We build small assembly cells for makers of electronics and medical devices. Each cell needs a six-axis parallel robot that hangs from a column, picks light parts quickly, and can tilt and turn them as it sets them down. Operators teach it by guiding its tool by hand. It must hold its pose with the payload when power fails.

The robot works indoors in dry, clean air, inside a guard, and is never washed down. Amplifiers and controller stand in our cabinet. A link damaged in a collision must be replaceable in the cell without dismantling the drives or losing the axis zeros.

Cost matters, but this is a middle-priced product: accuracy and quick repair come before the last saving. We leave processes and suppliers open.

| Item | Target or limit |
|---|---|
| Volume | 60 robots a year |
| Payload, with gripper | 1 kg |
| Acceleration with full payload | 4 g |
| Work space at the tool face | 400 mm diameter, 80 mm high |
| Orientation anywhere in it | 20° tilt, or 25° turn |
| Top of work space below mounting face | at most 600 mm |
| Repeatability | 0.1 mm |
| Room swept, seen from above | at most 700 mm diameter |
| Mass | at most 35 kg |
| Drive supply | 48 V DC |
| Column | 160 mm diameter; six M8 screws on a 140 mm circle, two 5 mm dowels on a 120 mm circle |
| Tool face | ISO 9409-1-31.5-4-M5 |

## Design

## Keeping motors off the tool

At 4 g, every 100 g on the platform costs a tenth of the payload. That decides the layout.

| Layout | What moves | Result |
|---|---|---|
| Hanging serial arm | most of its own motors | heavy links, flexing cables |
| Three-arm delta with a three-axis wrist | wrist motors and their cables | the wrist eats payload |
| Six fixed drives, six rods | arms, rods, platform | chosen: no motor cable moves |

The six shoulders could stand evenly round a circle, each with its own mount. I set them as three coaxial pairs instead. Two facing drives share one bridge, and the three stations are alike. The rods of a pair are 74 mm apart, and each is driven separately.

## Reaching the rim without a wide sweep

The shoulders lie 152 mm from the centre and the wrists 45.5 mm. At the bottom of the far rim, a level wrist is 306 mm across and 516 mm below its shoulder, so √(306² + 516²) = 600 mm away. The worst 20° tilt makes that about 617 mm. A 140 mm arm and a 488 mm rod span 628 mm.

- A 440 mm rod on the same arm spans 580 mm and falls short.
- A 200 mm arm with a 420 mm rod reaches, but sweeps about 740 mm.

With 140 mm the elbows sweep about 620 mm. The top of the work space is 528 mm below the mounting face.

The shoulders may travel from 31° up to 112° down. The work space is estimated to use 29° and 99°. Urethane buffers stand 1° beyond the limits.

## Torque, and a gear that a hand can turn

I estimate 25 N m at the hardest-worked shoulder at 4 g, of which 11 N m accelerates its own rotor.

| Drive | Consequence |
|---|---|
| Direct | 2.1 N m peak against 14 N m for the load alone |
| 20:1 planetary | 2.1 × 20 × 0.9 = 38 N m; 3,000 rpm gives 900°/s |
| 50:1 planetary | 360°/s, and the rotor feels (50/20)² = 6 times heavier to the hand |

I take 20:1, and limit the amplifiers to 11 N m rated and 34 N m peak. The reducer is rated at 40 N m. Its output bearing spans 30 to 42.5 mm from the station's middle plane, and the rod pulls at 37 mm. A pull in the arm's plane of motion therefore passes through the bearing, and I add no second support. A rod swung 27° sideways also tilts the bearing, with 172 × sin 27° × 0.14 = 11 N m, which is still to be checked against the reducer's rating.

A 1 N m spring-applied brake on each rotor holds 20 N m at the arm, against an estimated 1.3 N m. A button under the hub releases all six for hand guiding. With the brakes off, tool and load can sink on to a hand below. Before the design goes out for building, the release for guiding must therefore become a two-channel hold-to-run switch at the tool, so that the hand that lets go also sets the brakes and a short in the moving lead cannot free them; switch and lead count against the payload. Its place and grip on the platform, the lead's run past the swinging rods and the cabinet's watch over both channels have still to be worked out.

## Joints that do not depend on springs

Ball cups held by springs are light, but the springs would have to exceed the rod's pull, estimated at 172 N in normal work. I use universal joints with clamped bearings.

- **Elbow bearing:** the rod overhangs the pair, so the nearer one carries 172 × 30/14.5 = 356 N of its 910 N static rating.
- **Swivel bearing at the platform:** at most 172 × 31.5/10 = 542 N of 910 N.
- **Yoke bearing:** 172/2 = 86 N of 350 N.
- **Fork bearing:** it also takes the thrust of a swung rod, estimated at 123 N of 490 N.
- **Rod:** a 10 × 1.5 mm 7075 tube buckles at π²EI/L² = 1,100 N.

The joints allow 40° of swing at the elbow, and 70° and 60° at the wrist. The work space is estimated to use 27°, 51° and 47°. Hardened pins stop each swivel at 58°, well short of the singular turn at 91°.

## What sixty a year pays for

Most pieces are cut from stock. Only the hub, the housings and the covers justify a pattern, a die or a mould.

| Piece | Material | Process and what it asks |
|---|---|---|
| Hub | A356 | sand cast with 1.2° draft, faces machined; a billet would weigh about 11 kg |
| Mounting flange | C45 steel | turned, drilled |
| Bridges, side plates, platform | 6061 | milled |
| Motor housings | 6063 | extruded, then bored from one end |
| Shields, encoder mounts | 6061 | turned; rear shield also milled |
| Rotor hubs | 7075 | turned |
| Rotor shafts | 42CrMo4 | turned, ground |
| Rear caps | 3003 | spun, mouth turned for the O-ring |
| Terminal boxes | 6061 | milled |
| Covers | ABS | moulded in one draw; 180 a year |
| Socket and blank plates; floor plate | 6061; 5052 | laser-cut |
| Circuit boards | FR4 | etched |
| Upper arms, yokes | 7075 | milled; yoke spigots turned |
| Rod tubes; spacers | 7075 | sawn; turned |
| Elbow spindles, swivel forks | 42CrMo4 | turned and milled, journals ground |
| Crosses | 303 stainless | milled |

Reducers, stators, magnet rings, brakes, encoders, bearings, buffers and connectors are bought.

## Leads that stay still

Two top plates carry three sockets each: motor power, encoders and brakes. Each plate serves three axes, and the third plate is blank. The two motors beneath the blank plate are wired through windows in the hub. Motor and encoder plugs are coded so that each fits only one place in its socket. A lithium cell on the brake board keeps the encoders' turn counts. The guiding switch's lead will be the exception: it has to move with the tool, as the gripper's lines do.

The sockets stand 3 mm and the terminal boxes 7 mm higher than the mounting face, so both must keep clear of the column. The nearest socket leaves 24 mm.

## Assembly, and changing a bent arm or rod

1. Screw the flange to the hub.
2. Build each station on the bench: bridge, buffers, side plates with reducers and arms, then complete motors.
3. Dowel the stations to the hub and fit floor plate, top plates, leads and covers.
4. Pin the rods to the elbows, then raise the platform onto the six forks.
5. Zero each encoder with its arm resting on a gauge pin.

To change an arm, unpin its rod, swing the twin arm aside and run back four hexagon bolts through the open slot. The arm comes off its spigot and out at the front. Its dowel stays in the reducer and keeps the zero. A bent rod is unpinned at the elbow, and its fork unscrewed from the platform; no drive is touched. A motor takes longer, because its cover and top plate come off first.

## Check against the brief

| Target | Verdict |
|---|---|
| 60 a year | processes chosen for it; not costed |
| 1 kg at 4 g | to be tested; 25 N m estimated against 34 peak, and 172 N in a rod against the controller's 250; the effective torque over the buyer's pick cycle has still to be worked out against the 11 N m rated |
| 400 × 80 mm work space | met with a level platform; the far rim needs 600 mm of 628, the near rim 21° up of 31° |
| 20° tilt or 25° turn | to be tested; estimated joint angles lie inside the limits |
| Top within 600 mm | met, 528 mm |
| Repeatability 0.1 mm | at risk: reducers of 1 arcmin leave 0.07 mm at mid work space, but the rim, tilted poses and their supply are still to be checked; then to be tested |
| Sweep 700 mm | met, about 620 mm |
| Mass 35 kg | about 33 kg by adding up the pieces; to be weighed |
| 48 V | met for the motors; the cabinet must also supply 24 V for the brakes and 5 V for the encoders |
| Column and tool face | met: 160 mm flange, six M8 on 140 mm, two 5 mm dowel holes on 120 mm; four M5 on 31.5 mm round a 20 mm pilot |
| Hold on power failure | met by estimate, 20 against 1.3 N m |
| Hand guiding | missed: not safe until the brake release moves to the tool; then to be tested for feel |
| Arm or rod change | met by the layout; to be tried |
| Dry, guarded cell | suits it; the open slots rule out washdown |

One change is not yet in the model: it still has the release button under the hub, without the guiding switch and lead at the tool.

Four weak spots remain:

- **Backlash.** A reducer of 3 arcmin would have 0.12 mm of play at the elbow. The 0.1 mm target would then hold only if load kept the gears on one flank. Nothing here ensures that, and with the rods leaning 30° the six drives' shares add up to about 3.5 times half that play, or 0.21 mm either way at the tool face. Part of this is tilt, when the two drives of a pair lie on opposite flanks. I therefore specify 1 arcmin, at a higher price: 0.04 mm at the elbow, and 3.5 × 0.02 = 0.07 mm either way at mid work space. The rim, tilted poses and the supply of that grade at 20:1 and 40 N m are still to be checked before any are ordered.
- **Torque limits are part of the structure.** The controller must limit each rod to 250 N and refuse poses with a lever under 55 mm. It stands in the buyer's cabinet, so both limits have to be agreed and proven there before the first run at full torque. Without the force limit, 34 N m at 55 mm gives 618 N in the rod and 618 × 30/14.5 = 1,280 N on an elbow bearing, above its 910 N.
- **Rods can meet the side plates.** On the centre line this happens with the arms about 27° up, before the buffers act, so the controller must end that travel.
- **Crashes.** The joints have no break-away. After any crash the legs and reducers must be checked: a rod buckles only at 1,100 N, which even at a 55 mm lever puts about 60 N m on a reducer rated at 40. This stays open: before release, either the reducer's maker must confirm an emergency torque of about 154 N m, which the same force gives at the full 140 mm lever, or each leg needs a part that gives way sooner.

design.py (build123d, millimetres) builds the pieces and their assembly, and ends with product, the parts list, where each made piece names the folder of its shop programs. Its other words: bodies: what moves as one, the first standing still; joins: how the copies of a body hold; joints: a tree, each at 0 in the pose drawn; loops: pins that close a linkage; couples: gears, screws, belts and cables; cables: drawn only; order: each copy with the way it comes from, and how far; show: about six seconds of the product at work; stands: false if it is held, hung or bolted down; mounted: what a wall, door or bench holds; yearly: how many are made in a year; spec: the ratings, loads, sizes and flows of such a product; drives: what moves each axis; tools: tool points with their payload. Part 1 of 3:

FILE: design.py
"""Six-axis parallel-link robot: three shoulder stations with two drives each, six rods and a tilting platform."""

import math
from collections import namedtuple

from build123d import *


# ---------------------------------------------------------------- skeleton
TOP = 541  # the mounting face above the bench
SHOULDER_R = 152
SHOULDER_DROP = 63  # shoulder axes below the mounting face
ARM_L = 140
ARM_ANGLE = 6  # below the horizontal, as drawn
ARM_UP, ARM_DOWN = 31, 112  # software limits; the work space takes 29 and 99, with the platform tilted 20 at its rim
OVERRUN = 1  # degrees from a limit to its buffer
ROD_L = 488
PAIR = 74  # between the two rods of a station
WRIST_R = 45.5
RATIO = 20
SWING, WRIST_SWING, WRIST_PITCH = 40, 70, 60  # either way; with 20 of tilt or 25 of turn anywhere in the work space the legs use 27, 51 and 47

SHOULDER_Z = TOP - SHOULDER_DROP
ELBOW_R = SHOULDER_R + ARM_L * math.cos(math.radians(ARM_ANGLE))
ELBOW_Z = SHOULDER_Z - ARM_L * math.sin(math.radians(ARM_ANGLE))
ROD_LEAN = math.degrees(math.asin((ELBOW_R - WRIST_R) / ROD_L))
WRIST_Z = ELBOW_Z - ROD_L * math.cos(math.radians(ROD_LEAN))

# ---------------------------------------------------------------- standard sizes
LEAD, SEAT_LEAD = 0.5, 0.3  # lead-in of bores and spigots, and of small seats
EDGE_BREAK = 0.3  # of cut edges that a hand meets
PITCH = {3: 0.5, 4: 0.7, 5: 0.8, 6: 1, 8: 1.25}
CORE = {3: 2.5, 4: 3.3, 5: 4.2, 6: 5, 8: 6.8}
CLEAR = {3: 3.4, 4: 4.5, 5: 5.5, 6: 6.6, 8: 9}
CAP_HEAD = {3: (5.5, 2.5), 4: (7, 3), 5: (8.5, 4), 6: (10, 5), 8: (13, 6)}  # ISO 4762: head, key
FLANGED_HEAD = {4: (9.4, 7.2, 2.2, 2.5), 5: (11.8, 8.8, 2.75, 3)}  # ISO 7380-2: collar, dome, height, key
BOLT_HEAD = (11.8, 1, 8, 5.4)  # DIN 6921 M5: flange, its edge, across flats, height
TOOTHED = {3: (6, 0.6), 4: (8, 0.8)}  # captive washer DIN 6798 J: diameter, height as tightened
SINK_D = 6.8  # for ISO 10642 M3
CLINCH_NECK, CLINCH_BODY = 6.4, 8.7  # M5
SHEET = 2


def polar(r, angles):
    return [(r * math.cos(math.radians(a)), r * math.sin(math.radians(a))) for a in angles]


def both(*points):
    """The points and their mirror images below the x axis."""
    return [(x, s * y) for x, y in points for s in (1, -1)]


def corners(x, y):
    return both((x, y), (-x, y))


def turned(points, angle):
    c, s = math.cos(math.radians(angle)), math.sin(math.radians(angle))
    return [(x * c - y * s, x * s + y * c) for x, y in points]


THIRDS = (0, 120, 240)

# ---------------------------------------------------------------- flange and hub
FLANGE_D, FLANGE_BORE, FLANGE_H = 160, 106, 25
FLANGE_PROUD, FLANGE_PLAY = 3, 0.2
CEILING_HOLES = polar(70, range(30, 360, 60))  # M8, to a column no wider than the flange: terminal boxes and sockets stand higher beside it
CEILING_THREAD = 14
FLANGE_DOWELS = polar(60, (30, 210))
FLANGE_SCREWS = polar(65, range(0, 360, 60))  # M6 from below
FLANGE_THREAD = 14
DOWEL, DOWEL_L, DOWEL_DEPTH = 5, 12, 6
DOWEL_PRESS = 0.02  # the blind hole that keeps a dowel is reamed that much under, and its floor stops the dowel
DOWEL_SLOT = 1.5  # a dowel that only clocks a piece lies in a slot that much longer than wide, which points at the other dowel or the spigot
DOWEL_ROOM = DOWEL_DEPTH + 1  # depth of the hole or slot that goes over a dowel

BLOCK = 120  # shoulder block, square; also the hub's height
BLOCK_W, BLOCK_R, SLOT = 100, 20, 64
HUB_FACE = SHOULDER_R - BLOCK / 2
HUB_R = 85.5  # at the parting
HUB_SEAT = FLANGE_H - FLANGE_PROUD
HUB_CEILING, HUB_PARTING = 33, 30  # below the top
HUB_BORE = 108
HUB_ROOM_R, HUB_ROOM_W, HUB_ROOM_FACE = 74, 78, 79
HUB_WINDOW = 48  # cable ways between the branches
HUB_LUG_W, HUB_LUG_R, HUB_LUG_DROP = 52, 98, 5
HUB_STOCK, HUB_DRAFT, HUB_FILLET = 2, 1.2, 4
SPOT_D, SPOT_DEPTH = 141, 2  # turned ring under the flange screws' heads
STATION_SCREWS = [(0, 21), (0, -35)]  # M8, from the shoulder axis' height, clear of the arms' bolts and the buffers
STATION_DOWELS = [(-16, 0), (16, 0)]
STATION_DOWEL, STATION_DOWEL_L, STATION_DOWEL_DEPTH = 6, 12, 6
STATION_SINK, STATION_GRIP = 14, 13.5
FLOOR_SCREWS = polar(86, (30, 150, 270))  # M4
FLOOR_THREAD = 10
EARTH_AT, EARTH_LUG_T = (0, 62), 1.6  # M4, in the turned ring, which is masked from the paint

# ---------------------------------------------------------------- floor plate and brake board
FLOOR_R, FLOOR_EAR = 82, 6.5
BRAKE_BOARD = (96, 70)
BOARD_T = 1.6
BRAKE_BOARD_HOLES = corners(43, 30)
BOARD_HOLE = 3.2
HOLDER_HOLES, HOLDER_HOLE = [(-23.24, 6), (23.24, -6)], 2.64  # Keystone 2460 holder for an AA cell
CLINCH_POST_D, CLINCH_POST_L = 4.2, 10
BUTTON_AT, BUTTON_D = (0, -56), 16

# ---------------------------------------------------------------- cyan plates and covers
PLATE_W, PLATE_FROM, PLATE_TO, PLATE_CORNER, PLATE_T = 64, 83, 188, 2, 3
PLATE_PITCH, PLATE_INNER, PLATE_OUTER = 36, 90, 180
PLATE_SCREWS = [(s * PLATE_PITCH / 2, PLATE_INNER) for s in (1, -1)]
COVER_SCREWS = [(s * PLATE_PITCH / 2, PLATE_OUTER) for s in (1, -1)]
PLATE_THREAD = 11
PLATE_Z = TOP - FLANGE_PROUD - HUB_LUG_DROP
SOCKETS = {"power": (40, 14, (16, 136), 90), "encoder": (32, 9, (0, 108.5), 0), "brake": (25, 10, (-17, 134), 90)}  # length, width, place, turn
SOCKET_H, SOCKET_BELOW, SOCKET_RIM = 8, 10, 1
SOCKET_PLAY = 0.3
SOCKET_GRIP = PLATE_T + 0.3  # from its rim to its barbs, with room for the sheet's scatter and its powder coat
SOCKET_ARM, SOCKET_ARM_GAP, SOCKET_ARM_ROOT = 0.7, 0.9, 1.5  # each latch springs from the socket's foot
SOCKET_BARB, SOCKET_RAMP, SOCKET_TONGUE = 0.6, 3.5, 1  # the tongue above the barb bears in the cut-out
PLUGS = {"power": (3, 11.4), "encoder": (3, 7), "brake": (1, 15)}  # how many stand in a socket's back, and their pitch
PLUG_L, PLUG_NOSE = 12, 7
LATCH_W, LATCH_AT = 3, 2.5
CODE_RIB, CODE_STEP = 0.8, 1.6  # each place in a socket's back has its rib elsewhere, and takes only the plug with that groove

COVER_R, COVER_SIDE, COVER_H, COVER_BEVEL, COVER_WALL = 215, 197, 130, 18, 2.5
COVER_Z = PLATE_Z + PLATE_T + COVER_WALL
COVER_END = BLOCK_W / 2 + 1.5
COVER_NOTCH = [(124, 174), (124, 121)]  # round the terminal box: along the shoulder axis, from the centre
COVER_NOTCH_R = 20
COVER_FLOOR_R = 100
COVER_POST_AT = 110
COVER_DRAFT, COVER_LEVEL = 1, 186  # top and floor lean in, and have their nominal heights that far out

# ---------------------------------------------------------------- bridge and side plates
BRIDGE_ROOF, BRIDGE_ROOF_T = 23, 8  # the roof's front edge, outward of the axis
BRIDGE_TOE = 20  # the floor's front edge, inward of the axis
BRIDGE_ROOM, BRIDGE_ROOM_R = 40, 34
EYE_D, EYE_H = 24, 6  # boss for an M8 lifting eye
# Each arm has two urethane buffers of some 800 N m a radian: its lower edge meets one and its heel the other.
# They stop the 3.2 J of full speed in 5 degrees with 72 N m, and the bridge leaves room for 7
BUFFER_D, BUFFER_H, BUFFER_PLATE, BUFFER_STUD = 20, 15, 2, 10  # M6
UPPER_BUFFER_AT, LOWER_BUFFER_AT, BUFFER_POCKET = 34, 32, 22
ARM_WAY_W, ARM_WAY_DEPTH = 12, 10
ZERO_PIN, ZERO_REACH, ZERO_DEPTH = 6, 48, 10  # an arm that lies on a gauge pin in this hole is level, and its encoder is zeroed there
SIDE_T = (BLOCK_W - SLOT) / 2
SIDE_SCREWS = both((52, 20), (31, 52))  # M5
SIDE_DOWELS, SIDE_DOWEL = both((54, 44)), 6  # the upper hole is reamed through the bridge, so that both reducers stand in line; the lower dowels lie in slots
SIDE_SINK_D, SIDE_SINK, SIDE_THREAD = 10, 7, 11

# ---------------------------------------------------------------- drive, by its distance from the station's middle plane
REDUCER_AT = 22
REDUCER_NOSE, REDUCER_PILOT, REDUCER_FLANGE, REDUCER_BODY = 3, 64, 86, 66
REDUCER_SEAT, REDUCER_FLANGE_T, REDUCER_L = 19.5, 4, 56
REDUCER_OUT_D, REDUCER_IN_D, REDUCER_IN_L = 40, 16, 18
REDUCER_SCREWS = polar(39.5, range(0, 360, 45))  # the size 64 flange: 8 x M4 on 79
CLAMP_AT, CLAMP_OFF, CLAMP_SLIT, CLAMP_ACCESS = 65, 6.5, 1, 4.5  # the input hub's M3 screw, turned from below through housing and case
REDUCER_RECESS = 88
ISO_SCREWS = polar(15.75, range(45, 360, 90))  # ISO 9409-1-31.5-4-M5
ISO_DOWEL, ISO_PILOT, ISO_DEPTH = (15.75, 0), 20, 4

HOUSING_AT = BLOCK_W / 2
HOUSING, HOUSING_L, HOUSING_BEVEL, HOUSING_WALL = 110, 76, 10, 3
HOUSING_BORE, HOUSING_RING, HOUSING_EDGE = 65, 76, 1.5
DUCT, RIB = 18, 7
RIB_AT = (DUCT + RIB) / 2
TIE_BOLTS = corners(43, 43)  # M5, they hold the whole motor to the side plate
SHIELD_SCREWS = corners(45, RIB_AT)  # M3, they keep the motor shut when it is taken off
TIE_BOSS, TIE_PORT = 12, 6  # the bolts' ports are extruded, with room for the profile's scatter
WINDOW_FROM, WINDOW_TO = 77, 116
LEAD_NOTCH_W, LEAD_NOTCH_L, LEAD_NOTCH_TO = 14, 18, 44
HOUSING_THREAD = 10

FRONT_SHIELD_AT, FRONT_SHIELD_T, FRONT_SHIELD_D = 78.5, 10, 68
FRONT_LIP, FRONT_LIP_BORE = 1.8, 17
WAVE_H, WAVE_PRELOAD, RACE_PLAY = 1.2, 0.4, 0.02
BEARING_BORE, BEARING_RING, BEARING_D, BEARING_W = 10, 13.8, 22, 6  # 6900
FRONT_BEARING_AT = FRONT_SHIELD_AT + FRONT_LIP + WAVE_H
STATOR_AT, STATOR_D, STATOR_STACK, STATOR_BORE = 95.5, 70, 10, 51
STATOR_RIM, WINDING_H, AIR_GAP, STATOR_SLOTS = 2, 5, 0.6, 18
MAGNET_BORE, MAGNET_L, MAGNET_POLES = 40, 14, 20
MAGNET_AT = STATOR_AT - (MAGNET_L - STATOR_STACK) / 2
ROTOR_HUB_D, ROTOR_HUB_COLLAR = 43, 2
BOND, MAGNET_BOND, PRESS, SHIELD_PRESS = 0.05, 0.03, 0.04, 0.08
BEARING_PRESS, BEARING_SLIP = 0.005, 0.01  # k5 on the shaft; both outer rings slide in their seats, and the wave washer sets them
FRONT_SEAT = BEARING_D + 2 * BEARING_SLIP  # it closes by half its play when the shield is pressed in

REAR_SHIELD_AT = HOUSING_AT + HOUSING_L
REAR_SHIELD_T, REAR_NOSE, REAR_SPIGOT = 8, 3, 6
REAR_SEAT, REAR_LIP_BORE = BEARING_D + BEARING_SLIP, 19
REAR_BEARING_AT = REAR_SHIELD_AT - REAR_NOSE + 1
O_RING_CORD = 1.5  # O-ring 65 x 1.5
O_GROOVE_D, O_GROOVE_W, O_GROOVE_AT = 65.6, 2.1, 3.2
GLAND_AT, GLAND_D, GLAND_CORE, GLAND_L = (0, 46), 12, 10.5, 22  # M12 x 1.5

BRAKE_AT = REAR_SHIELD_AT + REAR_SHIELD_T + REAR_SPIGOT
BRAKE_D, BRAKE_L, BRAKE_FLANGE, BRAKE_DISC, BRAKE_PLATE, BRAKE_GAP = 56, 31, 2, 5, 3, 0.15
BRAKE_HUB, BRAKE_HUB_L, BRAKE_SLEEVE = 14, 10, 5.5
BRAKE_SCREWS = polar(24, (30, 150, 270))  # M3
BRAKE_THREAD = 9
MOUNT_AT, MOUNT_D, MOUNT_T, MOUNT_BORE = BRAKE_AT + BRAKE_L, 58, 7, 20
MOUNT_PILOT, MOUNT_PILOT_L = 34, 0.7
ENCODER_AT, ENCODER_D, ENCODER_L, ENCODER_EAR = MOUNT_AT + MOUNT_T, 36, 13, 1.5
ENCODER_SCREWS = polar(24, (60, 240))  # M3
ENCODER_BORE, ENCODER_SEAT, ENCODER_WEB, ENCODER_HUB = 6, 8, 3, 12
ENCODER_OUTLET = (0, 14.5)
POSTS, POST_L = polar(24, (0, 180)), 20
CAP_BORE, CAP_T, CAP_EDGE = 68, 1.5, 5
CAP_LEAD, CAP_LEAD_ANGLE, CAP_LEAD_R = 1.5, 20, 0.3  # lead-in for the O-ring, ISO 3601-2
CAP_MOUTH = CAP_BORE + 2 * CAP_LEAD * math.tan(math.radians(CAP_LEAD_ANGLE))
CAP_AT = REAR_SHIELD_AT + REAR_SHIELD_T + 0.5
CAP_DEPTH = ENCODER_AT + POST_L - CAP_AT
GROMMET_AT, GROMMET_HOLE = (0, 16), 12
ENCODER_LEAD, BRAKE_LEAD, CELL_LEAD = 4, 2.4, 2
BRAKE_OUTLET, CELL_OUTLET = (0, 18.5), (-3.8, 15.5)

SHAFT_AT, SHAFT_D, SHAFT_MID, SHAFT_COLLAR, SHAFT_COLLAR_L = 62, 8, 13, 15.5, 3.5
SHAFT_STEPS = [  # diameter, and where it ends
    (SHAFT_D, FRONT_BEARING_AT - 1),
    (BEARING_BORE + BEARING_PRESS, FRONT_BEARING_AT + BEARING_W),
    (SHAFT_MID + PRESS, MAGNET_AT + MAGNET_L),
    (SHAFT_COLLAR, MAGNET_AT + MAGNET_L + SHAFT_COLLAR_L),
    (SHAFT_MID, REAR_BEARING_AT),
    (BEARING_BORE + BEARING_PRESS, REAR_BEARING_AT + BEARING_W + 1),
    (SHAFT_D, ENCODER_AT - 1),
    (ENCODER_BORE, ENCODER_AT + ENCODER_SEAT),
]
SHAFT_L, SHAFT_THREAD = SHAFT_STEPS[-1][1] - SHAFT_AT, 7
KEY, KEY_L, KEYWAY, KEY_PRESS = 2, 10, 1.2, 0.02  # DIN 6885 A in a P9 keyway, for the brake
KEY_AT = BRAKE_AT + BRAKE_FLANGE + BRAKE_HUB_L / 2

BOX_AT, BOX_L, BOX_W, BOX_H = 97, 46, 36, 15
BOX_WALL, BOX_CORNER, BOX_INSIDE_R = 2, 2, 2.5
BOX_SCREWS = both((-9, RIB_AT))  # M3, about the box's middle
BOX_LUG, BOX_SEAT = 7, 2  # the lugs stand clear of the board
EARTH_SCREWS = both((-16.5, RIB_AT))  # M3, they clamp the board's earth pads and go into bare threads of the housing
TERMINAL_BOARD, TERMINAL_BOARD_AT = (26, 31), -7.5
PHASE_HOLES, EARTH_HOLE, WIRE_HOLE = [(-5.4, 4.4 * row) for row in (1, 0, -1)], (-10.1, 0), 2.15

# ---------------------------------------------------------------- arm, rod and platform
ARM_AT, ARM_T, ARM_HUB_R, ARM_TIP_R = 9, 10, 24, 9.5
ARM_BOSS_D, ARM_SPIGOT_D, ARM_SPIGOT = 44, ISO_PILOT - 0.02, 3
ARM_BOSS = REDUCER_AT - ARM_AT
ELBOW_EYE_R, ELBOW_INNER, ELBOW_OUTER = 11, 3.5, 4  # the eye and its two bosses are sized by the elbow's bearings
ELBOW_FACES = (ARM_T + ELBOW_OUTER, -ELBOW_INNER)
# The arm's bolts have hexagon heads, which a spanner reaches through the slot. Run back 9, they still clear the twin's, and with the twin swung aside
# the arm comes off its spigot and dowel and out at the front. Cover, motor and reducer stay on, and the dowel keeps the axis' zero
ARM_SINK_D, ARM_SINK, ARM_BOLT_L = 13, 1.4, 20
ARM_DOWEL_AT = REDUCER_AT + DOWEL_ROOM - DOWEL_L  # m6, pushed to the floor of the output flange's H7 hole; the arm's slot shuts it in
ARM_SLOT_DEPTH = REDUCER_AT - ARM_DOWEL_AT + 0.4
ARM_TAPER = math.degrees(math.asin((ARM_HUB_R - ARM_TIP_R) / ARM_L))
HEEL_L, HEEL_R, HEEL_LEAN, HEEL_FILLET = 41.5, 4, 15, 8.5  # under the bridge's roof
HEEL_MEETS = 3  # degrees from upright at which the heel meets the upper buffer's rim
HEEL_ANGLE = 90 + HEEL_MEETS - ARM_UP - OVERRUN

# Flanged ball bearings, of 910, 350 and 490 N static rating
Bearing = namedtuple("Bearing", "bore land d width flange proud")
F698, F694, F624 = Bearing(8, 11, 19, 6, 22, 1.5), Bearing(4, 6.2, 11, 4, 12.5, 1), Bearing(4, 6.6, 13, 5, 15, 1)
SEAT_BOND = 0.02  # outer rings are set in retaining compound, and the load presses each against its flange
MINI_SEAT = F698.d + SEAT_BOND
# No spring carries a leg's load. Every pair of bearings stands back to back with both inner rings clamped, so it takes thrust rigidly both ways:
# a spacer, faced to suit, preloads each F698 pair with 100 N, and a shim, chosen to suit, each fork's pivot with 50 N
# A yoke's pivot stands square to the rod's force and its ears are soft: its shim is only 0.05 thinner than the gap, which takes out the play with 8 N and leaves the bearings square
JOURNAL, JOURNAL_COLLAR, JOURNAL_THREAD = F698.bore - 0.005, 10, 9.5  # g5; M5
JOURNAL_SHORT = 0.3  # so that the screw's collar bears on the inner ring
SPACER_D, SPACER_BORE, SPACER_NOSE = 18.5, 8.1, 0.5  # its rim keeps it in line when the journal is out
ELBOW_SPACER = ELBOW_FACES[0] - ELBOW_FACES[1] - 2 * (F698.width - F698.proud)

# The fork's pivot takes the thrust of a swung rod, and has the larger bearings. Each clevis is sized by its bearings, and clears the other's ears and screw heads
Clevis = namedtuple("Clevis", "bearing gap ear strap throat root back neck")
YOKE = Clevis(F694, gap=17, ear=14, strap=8, throat=18, root=4.5, back=22.5, neck=12)
FORK = Clevis(F624, gap=15, ear=16, strap=10, throat=15, root=2.5, back=18, neck=24)
CLEVIS_W = {clevis: clevis.gap + 2 * (clevis.bearing.width - clevis.bearing.proud) for clevis in (YOKE, FORK)}
EAR_LEAD, EAR_BLEND = 0.2, 3.5
LAND_D, LAND = 6, 0.3  # one inner ring of a pivot is clamped on a land, the other on a shim of that size
PIVOT_BORE, PIVOT_SHOULDER, PIVOT_THREAD, PIVOT_HEAD, PIVOT_HEAD_H = 4, 7, 4, 6, 1.5
PIVOT_SHORT = 0.2  # the shoulder stops short of its pilot's floor
CROSS_T, CROSS_BEVEL = 8, 3
SPINDLE_D, SPINDLE_HEAD, SPINDLE_COLLAR = 8, 18.5, 1.5
SPINDLE_SHOULDER = PAIR / 2 - ARM_AT - ELBOW_FACES[0] - F698.proud
SPINDLE_END = PAIR / 2 - ARM_AT - ELBOW_FACES[1] + F698.proud - JOURNAL_SHORT
YOKE_SPIGOT = 14
TUBE_D, TUBE_WALL, TUBE_BOND = 10, 1.5, 0.25
TUBE_SHORT = 0.5  # at each end, so that the bonding jig and not the saw sets the rod's length
TUBE_L = ROD_L - 2 * (YOKE.back + TUBE_SHORT)
FORK_COLLAR = 0.5

PLATFORM_T, PLATFORM_EDGE, PLATFORM_RIM = 9, 4, 3
PLATFORM_POCKET, PLATFORM_PAD, PLATFORM_PAD_DROP, PLATFORM_FILLET, PLATFORM_BLEND = 5, 41, 2, 3.5, 5.5
PLATFORM_BOSS, PLATFORM_DEEP = 11, 13  # the bosses' radius and depth are sized by the swivels' bearings
PLATFORM_DROP = FORK.back + FORK_COLLAR + F698.proud  # its top below the wrists
TOOL_DROP = PLATFORM_DROP + PLATFORM_T
FORK_END = PLATFORM_DROP + PLATFORM_DEEP + F698.proud - JOURNAL_SHORT
SWIVEL_SPACER = PLATFORM_DEEP - 2 * (F698.width - F698.proud)
STOP_PIN, STOP_PIN_L, STOP_PIN_DEPTH, STOP_PIN_BOSS = 4, 12, 7, 9  # hardened, inboard of each fork
STOP_PIN_OFF = (F698.flange + STOP_PIN) / 2 + 0.3
STOP_PIN_SEAT = STOP_PIN_DEPTH + 0.3  # the pin stops where the reaming ends
SWIVEL = math.floor(math.degrees(math.acos((FORK.strap + STOP_PIN) / 2 / STOP_PIN_OFF)))  # either way to the pin, well short of the singular turn of 91
STOP_PINS = [p for a in THIRDS for p in turned([(side * PAIR / 2, STOP_PIN_OFF - WRIST_R) for side in (1, -1)], a)]
PLATFORM_POSTS = [p for a in THIRDS for p in turned([(-PAIR / 2, -WRIST_R), (PAIR / 2, -WRIST_R)], a)]
PLATFORM_HOLES = polar(36, range(-20, 340, 90))  # M4
TOOL_LINE_AT, TOOL_LINE_D = (10, -23.5), 7

WORK_D, WORK_T, WORK_HOLE, WORK_HOLE_AT = 450, 4, 6, (165, 0)

# ================================================================ features
UP = (Align.CENTER, Align.CENTER, Align.MIN)
DOWN = (Align.CENTER, Align.CENTER, Align.MAX)
CUT = Mode.SUBTRACT


def top(z):
    """A face at that height that looks up; holes go down from it."""
    return Plane.XY.offset(z)


def under(z):
    """A face at that height that looks down, with x and y of the piece; holes go up from it."""
    return Plane((0, 0, z), x_dir=(1, 0, 0), z_dir=(0, 0, -1))


def spots(face, points):
    return Locations(*[face.location * Pos(x, -y if face.z_dir.Z < -0.5 else y) for x, y in points])


def holes(face, points, d, depth, lead=0):
    with spots(face, points):
        Cylinder(d / 2, depth, align=DOWN, mode=CUT)
        if lead:
            Cone(d / 2, d / 2 + lead, lead, align=DOWN, mode=CUT)


def drilled(m, thread):
    """Depth of a blind hole's core under a thread of that depth."""
    return thread + math.ceil(4 * PITCH[m]) / 2 + 0.5


def tapped(face, points, m, thread, lead=0):
    holes(face, points, m, thread, lead)
    holes(face, points, CORE[m], drilled(m, thread))


def dowel_slot(face, locator, point, d, depth, lead):
    """A slot for the dowel at the point: it bears on its flanks only, and is free toward the locator."""
    first, second = [place.position for place in spots(face, [locator, point]).local_locations]
    seat = Plane(second, x_dir=second - first, z_dir=face.z_dir)
    for width, deep, taper in ((d, depth, 0), (d + 2 * lead, lead, 45)):
        with BuildSketch(seat) as slot:
            SlotCenterToCenter(DOWEL_SLOT, width)
        extrude(slot.sketch, -deep, taper=taper, mode=CUT)


def outline(points):
    """A polygon that runs anticlockwise."""
    area = sum(a[0] * b[1] - a[1] * b[0] for a, b in zip(points, [*points[1:], points[0]]))
    return Polygon(*(points if area > 0 else points[::-1]), align=None)


def lathe(profile):
    """The solid that a list of (radius, z) gives about the z axis."""
    with BuildPart() as body:
        with BuildSketch(Plane.XZ):
            outline(profile)
        revolve(axis=Axis.Z)
    return body.part


def ring(bore, d, z0, z1):
    return lathe([(bore / 2, z0), (d / 2, z0), (d / 2, z1), (bore / 2, z1)])


def rounded(sketch, inside=0, outside=0):
    """The sketch with its inside and outside corners rounded."""
    face = sketch.face()
    for radius, hollow in ((inside, True), (outside, False)):
        picks = []
        for v in face.vertices() if radius else []:
            a, b = [e.tangent_at(0) if (e @ 0 - Vector(v)).length < 1e-4 else -e.tangent_at(1) for e in face.edges() if min((e @ k - Vector(v)).length for k in (0, 1)) < 1e-4] * (1 + any(e.is_closed and (e @ 0 - Vector(v)).length < 1e-4 for e in face.edges()))
            if 1e-3 < (a + b).length < 1.999 and face.is_inside(Vector(v) + (a + b).normalized() * 0.05) != hollow:
                picks.append(v)
        face = face.fillet_2d(radius, picks) if picks else face
    return face


# ================================================================ frame
def make_mounting_flange():
    with BuildPart() as flange:
        Cylinder((FLANGE_D - FLANGE_PLAY) / 2, FLANGE_H, align=UP)
        Cylinder(FLANGE_BORE / 2, FLANGE_H, align=UP, mode=CUT)
        chamfer(flange.edges().filter_by(GeomType.CIRCLE), LEAD)
        tapped(top(FLANGE_H), CEILING_HOLES, 8, CEILING_THREAD, EDGE_BREAK)
        tapped(under(0), FLANGE_SCREWS, 6, FLANGE_THREAD, EDGE_BREAK)
        holes(top(FLANGE_H), FLANGE_DOWELS, DOWEL, FLANGE_H, EDGE_BREAK)
        holes(under(0), FLANGE_DOWELS[:1], DOWEL, DOWEL_ROOM, LEAD)
        dowel_slot(under(0), *FLANGE_DOWELS, DOWEL, DOWEL_ROOM, LEAD)
    return flange.part


def hub_plan(lugs):
    reach = HUB_FACE + HUB_STOCK + (BLOCK - HUB_PARTING) * math.tan(math.radians(HUB_DRAFT))
    with BuildSketch() as plan:
        Circle(HUB_R)
        with PolarLocations(0, 3, 270):
            Rectangle(reach, BLOCK_W + 1, align=(Align.MIN, Align.CENTER))
        if lugs:
            with PolarLocations(0, 3, 90):
                Rectangle(HUB_LUG_R, HUB_LUG_W, align=(Align.MIN, Align.CENTER))
    return rounded(plan.sketch, HUB_FILLET, HUB_FILLET / 2 + 0.5)


def hub_room():
    with BuildSketch() as plan:
        Circle(HUB_ROOM_R)
        with PolarLocations(0, 3, 270):
            Rectangle(HUB_ROOM_FACE, HUB_ROOM_W, align=(Align.MIN, Align.CENTER))
        with PolarLocations(0, 3, 90):
            Rectangle(HUB_LUG_R + 20, HUB_WINDOW, align=(Align.MIN, Align.CENTER))
    return rounded(plan.sketch, HUB_FILLET, HUB_FILLET)


def hub_casting():
    """The hub as it leaves the sand, with its machining stock."""
    parting = Pos(0, 0, -HUB_PARTING)
    slope = math.tan(math.radians(2 * HUB_DRAFT))
    seat, bore, floor = FLANGE_D / 2 - HUB_STOCK, HUB_BORE / 2 - HUB_STOCK, HUB_STOCK - HUB_SEAT
    with BuildPart() as room:
        extrude(Pos(0, 0, -HUB_CEILING) * -hub_room(), BLOCK, taper=-HUB_DRAFT)
        fillet(room.edges().group_by(Axis.Z)[-1], HUB_FILLET - 1)
    with BuildPart() as casting:
        extrude(parting * hub_plan(True), HUB_PARTING + HUB_STOCK, dir=(0, 0, 1), taper=HUB_DRAFT)
        extrude(parting * -hub_plan(True), HUB_CEILING - HUB_PARTING, taper=HUB_DRAFT)
        extrude(parting * -hub_plan(False), BLOCK + HUB_STOCK - HUB_PARTING, taper=HUB_DRAFT)
        add(room.part, mode=CUT)
        add(lathe([(0, HUB_STOCK), (seat, HUB_STOCK), (seat - HUB_SEAT * slope, floor + HUB_STOCK), (seat - HUB_SEAT * slope - HUB_STOCK, floor), (bore, floor),
                   (bore - (HUB_PARTING + floor) * slope, -HUB_PARTING), (bore, -HUB_CEILING), (0, -HUB_CEILING)]), mode=CUT)
    return casting.part


def branch_face(angle):
    """The face that a bridge is screwed to, with its origin at the height of the shoulder axis."""
    return Plane(Rot(0, 0, angle) * Plane((0, -HUB_FACE, -BLOCK / 2), x_dir=(1, 0, 0), z_dir=(0, -1, 0)).location)


def hub_ledges():
    """What is milled down between the branches, for the cyan plates."""
    with BuildSketch() as plan:
        Circle(HUB_LUG_R + 20)
        with PolarLocations(0, 3, 270):
            Rectangle(2 * HUB_LUG_R, BLOCK_W + 2, align=(Align.MIN, Align.CENTER), mode=CUT)
    return plan.sketch


HUB_PLATE_SCREWS = [p for a in THIRDS for p in turned(PLATE_SCREWS, a)]


def make_hub():
    with BuildPart() as hub:
        add(hub_casting())
        split(bisect_by=top(0), keep=Keep.BOTTOM)
        split(bisect_by=top(-BLOCK), keep=Keep.TOP)
        extrude(hub_ledges(), HUB_LUG_DROP, dir=(0, 0, -1), mode=CUT)
        holes(top(0), [(0, 0)], FLANGE_D, HUB_SEAT, LEAD)
        holes(top(0), [(0, 0)], HUB_BORE, BLOCK)
        holes(top(-HUB_SEAT), FLANGE_SCREWS, CLEAR[6], HUB_CEILING - HUB_SEAT)
        holes(under(-HUB_CEILING), [(0, 0)], SPOT_D, SPOT_DEPTH)
        holes(top(-HUB_SEAT), FLANGE_DOWELS, DOWEL - DOWEL_PRESS, DOWEL_DEPTH, SEAT_LEAD)
        holes(top(-HUB_SEAT), [EARTH_AT], 4, HUB_CEILING - HUB_SEAT)
        tapped(top(-HUB_LUG_DROP), HUB_PLATE_SCREWS, 5, PLATE_THREAD)
        tapped(under(-BLOCK), FLOOR_SCREWS, 4, FLOOR_THREAD)
        for angle in THIRDS:
            face = branch_face(angle)
            split(bisect_by=face, keep=Keep.BOTTOM)
            holes(face, STATION_SCREWS, 8, HUB_FACE - HUB_ROOM_FACE + 1)
            holes(face, STATION_DOWELS, STATION_DOWEL - DOWEL_PRESS, STATION_DOWEL_DEPTH, SEAT_LEAD)
    return hub.part


def make_floor_plate():
    with BuildSketch() as plan:
        Circle(FLOOR_R)
        with Locations(*FLOOR_SCREWS):
            Circle(FLOOR_EAR)
    with BuildPart() as plate:
        extrude(rounded(plan.sketch, FLOOR_EAR), SHEET, dir=(0, 0, 1))
        for points, d in ((FLOOR_SCREWS, CLEAR[4]), (BRAKE_BOARD_HOLES, CLINCH_POST_D), ([BUTTON_AT], BUTTON_D + 0.2)):
            holes(top(SHEET), points, d, SHEET)
    return plate.part


def bare_board(size, screws):
    with BuildPart() as board:
        with BuildSketch():
            RectangleRounded(*size, BOX_INSIDE_R)
        extrude(amount=BOARD_T)
        holes(top(BOARD_T), screws, BOARD_HOLE, BOARD_T)
    return board.part


def make_brake_board():
    with BuildPart() as board:
        add(bare_board(BRAKE_BOARD, BRAKE_BOARD_HOLES))
        holes(top(BOARD_T), HOLDER_HOLES, HOLDER_HOLE, BOARD_T)
    return board.part


def make_blank_plate():
    with BuildPart() as plate:
        with BuildSketch():
            with Locations((0, (PLATE_FROM + PLATE_TO) / 2)):
                RectangleRounded(PLATE_W, PLATE_TO - PLATE_FROM, PLATE_CORNER)
        extrude(amount=PLATE_T)
        holes(top(PLATE_T), PLATE_SCREWS, CLEAR[5], PLATE_T)
        holes(top(PLATE_T), COVER_SCREWS, CLINCH_NECK, PLATE_T)
    return plate.part


def make_socket_plate():
    with BuildPart() as plate:
        add(make_blank_plate())
        with BuildSketch():
            for length, width, place, turn in SOCKETS.values():
                with Locations(place):
                    Rectangle(length - 2 * SOCKET_RIM + SOCKET_PLAY, width - 2 * SOCKET_RIM + SOCKET_PLAY, rotation=turn)
        extrude(amount=PLATE_T, mode=CUT)
    return plate.part


def lobe(along, out, side=1):
    """A point of a station (along its axis, outward from the centre) as the cover beside it sees it."""
    x, y = turned([(-along, out)], -60)[0]
    return side * x, y


def across(points):
    """Points of one station and their mirror images at the next."""
    return [lobe(*p) for p in points] + [lobe(*p, -1) for p in points[::-1]]


COVER_PARTING = lobe(COVER_END, COVER_FLOOR_R)[1]
COVER_POSTS = across([(COVER_POST_AT, SHOULDER_R + RIB_AT)])
COVER_POST_L = SHOULDER_Z - HOUSING / 2 - (COVER_Z - COVER_H + COVER_WALL)


def cover_rise(y):
    """How far top and floor stand out there, by their draft."""
    return (COVER_LEVEL - y) * math.tan(math.radians(COVER_DRAFT))


def cover_envelope(inset=0):
    """The faceted body, carried on to the mould's parting."""
    out, spare, draft = COVER_R - inset, math.ceil(cover_rise(COVER_PARTING - inset)), math.radians(COVER_DRAFT)
    start = (COVER_PARTING - inset - out / 2) / math.cos(math.radians(30))
    with BuildPart() as body:
        with BuildSketch(top(spare - inset)):
            outline(across([(start, out), (COVER_SIDE - inset * math.tan(math.radians(30)), out)]))
        extrude(amount=2 * (inset - spare) - COVER_H)
        rims = body.edges().filter_by(Plane.XY).filter_by(lambda e: e.center().Y > COVER_PARTING + 1)
        chamfer(rims, COVER_BEVEL + spare - inset * (2 - math.sqrt(2)))
        for z, sign in ((-inset, 1), (inset - COVER_H, -1)):
            split(bisect_by=Plane((0, COVER_LEVEL, z), z_dir=(0, math.sin(draft), sign * math.cos(draft))), keep=Keep.BOTTOM)
    return body.part


COVER_ENDS = [Plane((*lobe(COVER_END, 0, side), 0), z_dir=(*lobe(1, 0, side), 0)) for side in (1, -1)]


def cover_notch():
    """What the top leaves open round the terminal boxes and the cyan plate."""
    with BuildSketch(top(COVER_BEVEL)) as notch:
        outline(across([(0, 0.5 * COVER_FLOOR_R), (0, COVER_NOTCH[0][1]), *COVER_NOTCH]))
        fillet(notch.vertices().filter_by(lambda v: abs(abs(v.X) - lobe(*COVER_NOTCH[1])[0]) < 0.01), COVER_NOTCH_R)
        fillet(notch.vertices().filter_by(lambda v: abs(abs(v.X) - lobe(*COVER_NOTCH[0])[0]) < 0.01), COVER_WALL)
    return notch.sketch


def cover_moulding():
    with BuildPart() as room:
        add(cover_envelope(COVER_WALL))
        fillet(room.edges().filter_by(lambda e: e.center().Y > COVER_PARTING), COVER_WALL / 2)
    with BuildPart() as cover:
        add(cover_envelope())
        add(room.part, mode=CUT)
        for end in COVER_ENDS:
            split(bisect_by=end, keep=Keep.TOP)
        extrude(cover_notch(), 2 * COVER_BEVEL, dir=(0, 0, -1), mode=CUT)
    return cover.part


def make_cover():
    with BuildPart() as cover:
        add(cover_moulding())
        holes(top(1), COVER_SCREWS, CLEAR[5] + 0.5, COVER_WALL + 2)
        holes(under(-COVER_H - 1), COVER_POSTS, CLEAR[4] + 0.5, COVER_WALL + 2)
    return cover.part


# ================================================================ shoulder station: x points to the hub, y up, z along the axis
BUFFER_ROW = (-ARM_AT - ARM_T / 2, ARM_AT + ARM_T / 2)
HEEL_SEAT = round(ARM_HUB_R / math.cos(math.radians(HEEL_MEETS)) + (UPPER_BUFFER_AT + BUFFER_D / 2) * math.tan(math.radians(HEEL_MEETS)) + BUFFER_H, 1)
STOP_LEAN = round(ARM_DOWN + OVERRUN - ARM_TAPER - 90)  # of the arm's edge as it meets the lower buffer, whose seat leans with it
UPPER_SEAT = Plane((HEEL_SEAT, UPPER_BUFFER_AT, 0), x_dir=(0, 0, 1), z_dir=(-1, 0, 0))
LOWER_SEAT = Plane(Rot(0, 0, STOP_LEAN) * Plane((ARM_HUB_R + BUFFER_H, -LOWER_BUFFER_AT, 0), x_dir=(0, 0, 1), z_dir=(-1, 0, 0)).location)
BUFFERS = [(x, 0) for x in BUFFER_ROW]
ZERO_HOLES = both(*turned([(-ZERO_REACH, ARM_HUB_R + ZERO_PIN / 2)], ARM_TAPER))


def bridge_section():
    with BuildSketch() as section:
        with Locations((-BRIDGE_ROOF, 0)):
            Rectangle(BRIDGE_ROOF + BLOCK / 2, BLOCK, align=(Align.MIN, Align.CENTER))
        fillet(section.vertices().group_by(Axis.X)[-1].sort_by(Axis.Y)[-1], BLOCK_R)
        with Locations((BRIDGE_ROOM, 0)):
            RectangleRounded(2 * BLOCK, BLOCK - 2 * BRIDGE_ROOF_T, BRIDGE_ROOM_R, align=(Align.MAX, Align.CENTER), mode=CUT)
        with Locations((BRIDGE_TOE, 0)):
            Rectangle(BLOCK, BLOCK, align=(Align.MAX, Align.MAX), mode=CUT)
    return section.sketch


def arm_ways():
    """The arms' ways through the floor, seen on the lower buffers' seat."""
    with BuildSketch() as ways:
        with Locations(*BUFFERS):
            Rectangle(ARM_WAY_W, BLOCK / 2, align=(Align.CENTER, Align.MAX))
    return ways.sketch


BRIDGE_BACK = Plane((BLOCK / 2, 0, 0), x_dir=(0, 0, -1), z_dir=(1, 0, 0))
BRIDGE_TOP = Plane((0, BLOCK / 2 + EYE_H, 0), x_dir=(1, 0, 0), z_dir=(0, 1, 0))
EYE_AT = (0, 0)


def make_bridge():
    with BuildPart() as bridge:
        extrude(bridge_section(), SLOT / 2, both=True)
        with spots(BRIDGE_TOP, [EYE_AT]):
            Cylinder(EYE_D / 2, EYE_H, align=DOWN)
        holes(BRIDGE_TOP, [EYE_AT], 8, EYE_H + BRIDGE_ROOF_T + 1)
        for seat in (UPPER_SEAT, LOWER_SEAT):
            with Locations(*[seat.location * Pos(x, y) for x, y in BUFFERS]):
                Cylinder(BUFFER_POCKET / 2, BLOCK / 2, align=UP, mode=CUT)
                Cylinder(3, BLOCK / 4, align=DOWN, mode=CUT)  # M6
        extrude(LOWER_SEAT.offset(BUFFER_H - ARM_WAY_DEPTH) * arm_ways(), BLOCK / 2, dir=LOWER_SEAT.z_dir, mode=CUT)
        with spots(BRIDGE_BACK.offset(-STATION_GRIP), STATION_SCREWS):
            Cylinder(STATION_SINK / 2, BLOCK / 2, align=DOWN, mode=CUT)
        for face in (top(SLOT / 2), under(-SLOT / 2)):
            tapped(face, SIDE_SCREWS, 5, SIDE_THREAD)
            holes(face, SIDE_DOWELS[:1], SIDE_DOWEL, SLOT, LEAD)
            dowel_slot(face, *SIDE_DOWELS, SIDE_DOWEL, DOWEL_ROOM, LEAD)
        holes(BRIDGE_BACK, STATION_SCREWS, CLEAR[8], STATION_GRIP)
        holes(BRIDGE_BACK, STATION_DOWELS[:1], STATION_DOWEL, DOWEL_ROOM, LEAD)
        dowel_slot(BRIDGE_BACK, *STATION_DOWELS, STATION_DOWEL, DOWEL_ROOM, LEAD)
    return bridge.part


SIDE_WEB = REDUCER_AT + REDUCER_SEAT - SLOT / 2


def make_side_plate():
    with BuildPart() as plate:
        with BuildSketch():
            RectangleRounded(BLOCK, BLOCK, BLOCK_R)
        extrude(amount=SIDE_T)
        holes(top(SIDE_T), [(0, 0)], REDUCER_RECESS, SIDE_T - SIDE_WEB)
        holes(top(SIDE_WEB), [(0, 0)], REDUCER_PILOT, SIDE_WEB, LEAD)
        holes(top(SIDE_WEB), REDUCER_SCREWS, 4, SIDE_WEB)
        holes(top(SIDE_T), SIDE_SCREWS, CLEAR[5], SIDE_T)
        holes(top(SIDE_T), SIDE_SCREWS, SIDE_SINK_D, SIDE_SINK)
        holes(under(0), SIDE_DOWELS, SIDE_DOWEL - DOWEL_PRESS, DOWEL_DEPTH, SEAT_LEAD)
        holes(under(0), ZERO_HOLES, ZERO_PIN, ZERO_DEPTH, SEAT_LEAD)
        holes(top(SIDE_T), TIE_BOLTS, 5, SIDE_T)
    return plate.part


# ================================================================ motor: y up, z along the axis, away from the slot
def housing_outline(inset=0):
    half, bevel = HOUSING / 2 - inset, HOUSING_BEVEL - inset * (2 - math.sqrt(2))
    with BuildSketch() as square:
        Rectangle(2 * half, 2 * half)
        chamfer(square.vertices(), bevel)
        if not inset:
            fillet(square.vertices(), HOUSING_EDGE)
    return square.sketch


def housing_section():
    """The extrusion: a ring for the stator in a square wall, with four ducts, eight ribs and four bolt ports."""
    with BuildSketch() as voids:
        add(housing_outline(HOUSING_WALL))
        Circle(HOUSING_RING / 2, mode=CUT)
        for turn in (0, 90):
            with Locations(*turned([(RIB_AT, 0), (-RIB_AT, 0)], turn)):
                Rectangle(RIB, HOUSING, rotation=turn, mode=CUT)
        with PolarLocations(math.hypot(*TIE_BOLTS[0]) + TIE_BOSS / 2, 4, 45):
            SlotCenterToCenter(TIE_BOSS, TIE_BOSS, mode=CUT)
    with BuildSketch() as section:
        add(housing_outline())
        Circle(HOUSING_BORE / 2, mode=CUT)
        for void in voids.sketch.faces():
            add(rounded(void, outside=1), mode=CUT)
        with Locations(*TIE_BOLTS):
            Circle(TIE_PORT / 2, mode=CUT)
    return section.sketch


HOUSING_TOP = Plane((0, HOUSING / 2, BOX_AT - HOUSING_AT), x_dir=(0, 0, 1), z_dir=(0, 1, 0))
HOUSING_BOTTOM = Plane((0, -HOUSING / 2, COVER_POST_AT - HOUSING_AT), x_dir=(0, 0, 1), z_dir=(0, -1, 0))
HOUSING_BORES = [(STATOR_D + BOND, REAR_SHIELD_AT - STATOR_AT), (FRONT_SHIELD_D, REAR_SHIELD_AT - FRONT_SHIELD_AT), (REDUCER_BODY, HOUSING_L)]  # diameter, and depth from the rear
COVER_HOLES = both((0, RIB_AT))
CLAMP_HOLE = (CLAMP_AT - COVER_POST_AT, -CLAMP_OFF)
WINDOW_W, WINDOW_R = DUCT - 2, 4.5


def lead_notch():
    """The way of the stator's leads into the top duct."""
    with BuildSketch() as notch:
        with Locations((0, LEAD_NOTCH_TO)):
            RectangleRounded(LEAD_NOTCH_W, HOUSING_BORE / 3, WINDOW_R, align=(Align.CENTER, Align.MAX))
    return notch.sketch


def housing_window():
    """The way from the duct into the terminal box."""
    with BuildSketch() as window:
        with Locations(((WINDOW_FROM + WINDOW_TO) / 2 - BOX_AT, 0)):
            RectangleRounded(WINDOW_TO - WINDOW_FROM, WINDOW_W, WINDOW_R)
    return window.sketch


def make_motor_housing():
    with BuildPart() as housing:
        extrude(housing_section(), HOUSING_L)
        for d, depth in HOUSING_BORES:
            holes(top(HOUSING_L), [(0, 0)], d, depth)
        holes(top(HOUSING_L), [(0, 0)], STATOR_D + BOND, 1, LEAD)
        holes(under(0), [(0, 0)], REDUCER_BODY, 1, LEAD)
        extrude(top(HOUSING_L) * lead_notch(), -LEAD_NOTCH_L, mode=CUT)
        extrude(HOUSING_TOP * housing_window(), -HOUSING_WALL - 1, mode=CUT)
        tapped(top(HOUSING_L), SHIELD_SCREWS, 3, HOUSING_THREAD)
        tapped(HOUSING_TOP, BOX_SCREWS + EARTH_SCREWS, 3, HOUSING_THREAD - 2)
        tapped(HOUSING_BOTTOM, COVER_HOLES, 4, HOUSING_THREAD)
        holes(HOUSING_BOTTOM, [CLAMP_HOLE], CLAMP_ACCESS, HOUSING / 2)
    return housing.part


def make_front_shield():
    with BuildPart() as shield:
        Cylinder((FRONT_SHIELD_D + SHIELD_PRESS) / 2, FRONT_SHIELD_T, align=UP)
        chamfer(shield.edges().filter_by(GeomType.CIRCLE), LEAD)
        holes(top(FRONT_SHIELD_T), [(0, 0)], FRONT_SEAT, FRONT_SHIELD_T - FRONT_LIP, LEAD)
        holes(top(FRONT_SHIELD_T), [(0, 0)], FRONT_LIP_BORE, FRONT_SHIELD_T)
    return shield.part


REAR_SPIGOT_D = CAP_BORE - 0.4
REAR_POCKET = REAR_BEARING_AT + BEARING_W - REAR_SHIELD_AT + REAR_NOSE


def make_rear_shield():
    back = REAR_SHIELD_T + REAR_SPIGOT
    with BuildPart() as shield:
        extrude(housing_outline(), REAR_SHIELD_T)
        Cylinder(STATOR_D / 2, REAR_NOSE, align=DOWN)
        Cylinder(REAR_SPIGOT_D / 2, back, align=UP)
        chamfer(shield.edges().group_by(Axis.Z)[0] + shield.edges().group_by(Axis.Z)[-1], LEAD)
        groove = REAR_SHIELD_T + O_GROOVE_AT
        add(ring(O_GROOVE_D, STATOR_D, groove - O_GROOVE_W / 2, groove + O_GROOVE_W / 2), mode=CUT)
        holes(under(-REAR_NOSE), [(0, 0)], REAR_SEAT, REAR_POCKET, LEAD)
        holes(under(-REAR_NOSE), [(0, 0)], REAR_LIP_BORE, back + REAR_NOSE)
        holes(top(REAR_SHIELD_T), TIE_BOLTS, CLEAR[5], REAR_SHIELD_T)
        holes(top(REAR_SHIELD_T), SHIELD_SCREWS, CLEAR[3], REAR_SHIELD_T)
        holes(top(REAR_SHIELD_T), [GLAND_AT], GLAND_D, REAR_SHIELD_T)
        tapped(top(back), BRAKE_SCREWS, 3, BRAKE_THREAD)
    return shield.part


def shaft_profile(steps=SHAFT_STEPS):
    """Radius and z along the rotor shaft; each step that goes into a bore has its lead-in."""
    points, z = [], 0
    collar = steps.index(max(steps))
    for i, (d, end) in enumerate(steps):
        r, end, c = d / 2, end - SHAFT_AT, 0.3
        points += [(r - c, z), (r, z + c)] if i <= collar else [(r, z)]
        points += [(r, end - c), (r - c, end)] if i >= collar else [(r, end)]
        z = end
    return points


KEY_FACE = Plane((0, SHAFT_D / 2, KEY_AT - SHAFT_AT), x_dir=(0, 0, 1), z_dir=(0, 1, 0))

def make_rotor_shaft():
    with BuildPart() as shaft:
        add(lathe([(0, 0), *shaft_profile(), (0, SHAFT_L)]))
        with BuildSketch(KEY_FACE):
            SlotOverall(KEY_L, KEY - KEY_PRESS)
        extrude(amount=-KEYWAY, mode=CUT)
        tapped(top(SHAFT_L), [(0, 0)], 3, SHAFT_THREAD)
    return shaft.part


def make_rotor_hub():
    with BuildPart() as hub:
        Cylinder((MAGNET_BORE - MAGNET_BOND) / 2, MAGNET_L, align=UP)
        chamfer(hub.edges().sort_by(Axis.Z)[-1], LEAD)
        Cylinder(ROTOR_HUB_D / 2, ROTOR_HUB_COLLAR, align=DOWN)
        holes(top(MAGNET_L), [(0, 0)], SHAFT_MID, MAGNET_L + ROTOR_HUB_COLLAR, LEAD)
    return hub.part


def make_encoder_mount():
    with BuildPart() as mount:
        Cylinder(MOUNT_D / 2, MOUNT_T, align=UP)
        Cylinder((MOUNT_PILOT - 0.1) / 2, MOUNT_PILOT_L, align=DOWN)
        holes(top(MOUNT_T), [(0, 0)], MOUNT_BORE, MOUNT_T + MOUNT_PILOT_L)
        holes(top(MOUNT_T), BRAKE_SCREWS, CLEAR[3], MOUNT_T)
        holes(top(MOUNT_T), ENCODER_SCREWS + POSTS, 3, MOUNT_T)
    return mount.part


def make_rear_cap():
    with BuildPart() as cap:
        Cylinder(CAP_BORE / 2 + CAP_T, CAP_DEPTH + CAP_T, align=UP)
        fillet(cap.edges().sort_by(Axis.Z)[-1], CAP_EDGE + CAP_T)
        offset(amount=-CAP_T, openings=cap.faces().sort_by(Axis.Z)[0])
        Cone(CAP_MOUTH / 2, CAP_BORE / 2, CAP_LEAD, align=UP, mode=CUT)
        fillet(cap.faces().filter_by(GeomType.CONE).edges().filter_by(GeomType.CIRCLE), CAP_LEAD_R)
        holes(top(CAP_DEPTH + CAP_T), POSTS, CLEAR[3], CAP_T)
        holes(top(CAP_DEPTH + CAP_T), [GROMMET_AT], GROMMET_HOLE, CAP_T)
    return cap.part


def make_terminal_box():
    with BuildSketch() as room:
        Rectangle(BOX_L - 2 * BOX_WALL, BOX_W - 2 * BOX_WALL)
    with BuildSketch() as between:  # two lugs for the screws
        add(room.sketch)
        with Locations(*[(x, y + math.copysign(BOX_LUG / 2, y)) for x, y in BOX_SCREWS]):
            SlotCenterToCenter(BOX_LUG, BOX_LUG, rotation=90, mode=CUT)
    with BuildPart() as box:
        with BuildSketch():
            RectangleRounded(BOX_L, BOX_W, BOX_CORNER)
        extrude(amount=BOX_H)
        extrude(rounded(room.sketch, outside=BOX_INSIDE_R), BOX_SEAT, dir=(0, 0, 1), mode=CUT)
        extrude(rounded(between.sketch, outside=BOX_INSIDE_R), BOX_H - BOX_WALL, dir=(0, 0, 1), mode=CUT)
        holes(top(BOX_H), BOX_SCREWS, CLEAR[3], BOX_H, (SINK_D - CLEAR[3]) / 2)
    return box.part


TERMINAL_BOARD_HOLES = [(x - TERMINAL_BOARD_AT, y) for x, y in EARTH_SCREWS + BOX_SCREWS]


def make_terminal_board():
    with BuildPart() as board:
        add(bare_board(TERMINAL_BOARD, TERMINAL_BOARD_HOLES))
        holes(top(BOARD_T), [*PHASE_HOLES, EARTH_HOLE], WIRE_HOLE, BOARD_T)
    return board.part


# ================================================================ arm, rod and platform
def arm_outline():
    hub, tip = [both(*polar(r, [90 - ARM_TAPER])) for r in (ARM_HUB_R, ARM_TIP_R)]
    root, end, nose = turned([(0, ARM_HUB_R), (HEEL_L, ARM_HUB_R), (HEEL_L, ARM_HUB_R - HEEL_R)], HEEL_ANGLE)
    back = [(nose[0] + x, nose[1] + y) for x, y in turned([(HEEL_R, 0), (HEEL_R, -HEEL_L)], HEEL_LEAN)]
    with BuildSketch() as plan:
        Circle(ARM_HUB_R)
        outline([*hub, *[(ARM_L + x, y) for x, y in tip[::-1]]])
        with Locations((ARM_L, 0)):
            Circle(ELBOW_EYE_R)
        outline([root, end, *back])
        with Locations(nose):
            Circle(HEEL_R)
    return rounded(plan.sketch, HEEL_FILLET)


def make_upper_arm():
    with BuildPart() as arm:
        extrude(arm_outline(), ARM_T, dir=(0, 0, 1))
        Cylinder(ARM_BOSS_D / 2, ARM_BOSS, align=UP)
        Cylinder(ARM_SPIGOT_D / 2, ARM_BOSS + ARM_SPIGOT, align=UP)
        chamfer(arm.edges().sort_by(Axis.Z)[-1], LEAD)
        outer, inner = ELBOW_FACES
        with Locations((ARM_L, 0, inner)):
            Cylinder(ELBOW_EYE_R, outer - inner, align=UP)
        for side in (top(outer), under(inner)):
            holes(side, [(ARM_L, 0)], MINI_SEAT, outer - inner, SEAT_LEAD)
        dowel_slot(top(ARM_BOSS), (0, 0), ISO_DOWEL, DOWEL, ARM_SLOT_DEPTH, SEAT_LEAD)
        holes(under(0), ISO_SCREWS, CLEAR[5], ARM_BOSS)
        holes(under(0), ISO_SCREWS, ARM_SINK_D, ARM_SINK)
    return arm.part


def make_upper_arm_right():
    with BuildPart() as arm:
        add(make_upper_arm())
        mirror(about=Plane.XZ, mode=Mode.REPLACE)
    return arm.part


def journal_profile(shoulder, end, stock=0):
    """The seat of two F698 bearings and their spacer, from its shoulder to its end."""
    r = JOURNAL / 2 + stock
    return [(JOURNAL_COLLAR / 2, shoulder), (r, shoulder), (r, end - 0.2), (r - 0.2, end)]


def side_face(x, turn=0):
    return Plane(Rot(0, 0, turn) * Plane((x, 0, 0), x_dir=(0, 1, 0), z_dir=(math.copysign(1, x), 0, 0)).location)


def pivot_reach(clevis):
    """From the middle of a pivot to its screws' heads."""
    return CLEVIS_W[clevis] / 2 + clevis.bearing.proud


def pivot_faces(clevis, turn=0):
    """The shim's and the land's end of one pivot, each with its pilot's depth."""
    floor = pivot_reach(clevis) - PIVOT_SHOULDER - PIVOT_SHORT
    return [(side_face(x, turn), abs(x) - floor) for x in (clevis.gap / 2 - LAND, -clevis.gap / 2)]


def pivot_seats(clevis, turn=0):
    faces = pivot_faces(clevis, turn)
    with spots(faces[1][0], [(0, 0)]):
        Cylinder(LAND_D / 2, LAND, align=DOWN)
    for face, depth in faces:
        holes(face, [(0, 0)], PIVOT_BORE, depth)
    holes(faces[0][0], [(0, 0)], 3, clevis.gap)


CROSS_PIVOTS = ((YOKE, 0), (FORK, 90))
CROSS_L, CROSS_W = YOKE.gap - 2 * LAND, FORK.gap - 2 * LAND
SPINDLE_NECK = (CROSS_T / 2, SPINDLE_SHOULDER - SPINDLE_COLLAR)
SPINDLE_HEAD_PROFILE = [(SPINDLE_HEAD / 2 - 1, -CROSS_T / 2), (SPINDLE_HEAD / 2, 1 - CROSS_T / 2), (SPINDLE_HEAD / 2, CROSS_T / 2 - 1), (SPINDLE_HEAD / 2 - 1, CROSS_T / 2),
                        (JOURNAL_COLLAR / 2, CROSS_T / 2)]


def make_elbow_spindle():
    with BuildPart() as spindle:
        add(lathe([(0, -CROSS_T / 2), *SPINDLE_HEAD_PROFILE, *journal_profile(SPINDLE_SHOULDER, SPINDLE_END), (0, SPINDLE_END)]))
        add(ring(SPINDLE_D, SPINDLE_HEAD, *SPINDLE_NECK), mode=CUT)
        for x in (CROSS_L / 2, -CROSS_L / 2):
            split(bisect_by=side_face(x), keep=Keep.BOTTOM)
        pivot_seats(YOKE)
        tapped(top(SPINDLE_END), [(0, 0)], 5, JOURNAL_THREAD)
    return spindle.part


def spacer(length):
    """It bears on the two inner rings only, and grows with heat as their housing does."""
    with BuildPart() as sleeve:
        Cylinder(JOURNAL_COLLAR / 2, length, align=UP)
        with Locations((0, 0, length / 2)):
            Cylinder(SPACER_D / 2, length - 2 * SPACER_NOSE)
        holes(top(length), [(0, 0)], SPACER_BORE, length)
    return sleeve.part


def make_elbow_spacer():
    return spacer(ELBOW_SPACER)


def make_swivel_spacer():
    return spacer(SWIVEL_SPACER)


def shoulders(clevis):
    """The cone that is turned on a clevis' back, from outside it to its neck."""
    r = CLEVIS_W[clevis] / 2 + 1.5
    return [(r, clevis.back + clevis.neck / 2 - r), (clevis.neck / 2, clevis.back)]


def ear_outline(clevis, length):
    """An eye on its strap, which runs along y."""
    with BuildSketch() as ear:
        Circle(clevis.ear / 2)
        Rectangle(clevis.strap, length, align=(Align.CENTER, Align.MIN))
    return rounded(ear.sketch, EAR_BLEND)


def ears(clevis):
    """Two ears about the x axis, joined toward +z."""
    width = CLEVIS_W[clevis]
    with BuildPart() as body:
        extrude(Plane.YZ * ear_outline(clevis, clevis.back), width / 2, both=True)
        with BuildSketch(Plane.XZ):
            with Locations((0, clevis.throat)):
                RectangleRounded(clevis.gap, 2 * clevis.throat + clevis.ear, clevis.root, align=(Align.CENTER, Align.MAX))
        extrude(amount=clevis.ear, both=True, mode=CUT)
        add(lathe([*shoulders(clevis), (width, clevis.back)]), mode=CUT)
        for x in (width / 2, -width / 2):
            holes(side_face(x), [(0, 0)], clevis.bearing.d + SEAT_BOND, width / 2, EAR_LEAD)
    return body.part


YOKE_R = (TUBE_D - TUBE_BOND) / 2 - TUBE_WALL
YOKE_END = YOKE.back + YOKE_SPIGOT
YOKE_PROFILE = [(YOKE_R, YOKE.back), (YOKE_R, YOKE_END - LEAD), (YOKE_R - LEAD, YOKE_END)]


def fork_profile(stock=0):
    return [(JOURNAL_COLLAR / 2, FORK.back), *journal_profile(FORK.back + FORK_COLLAR, FORK_END, stock)]
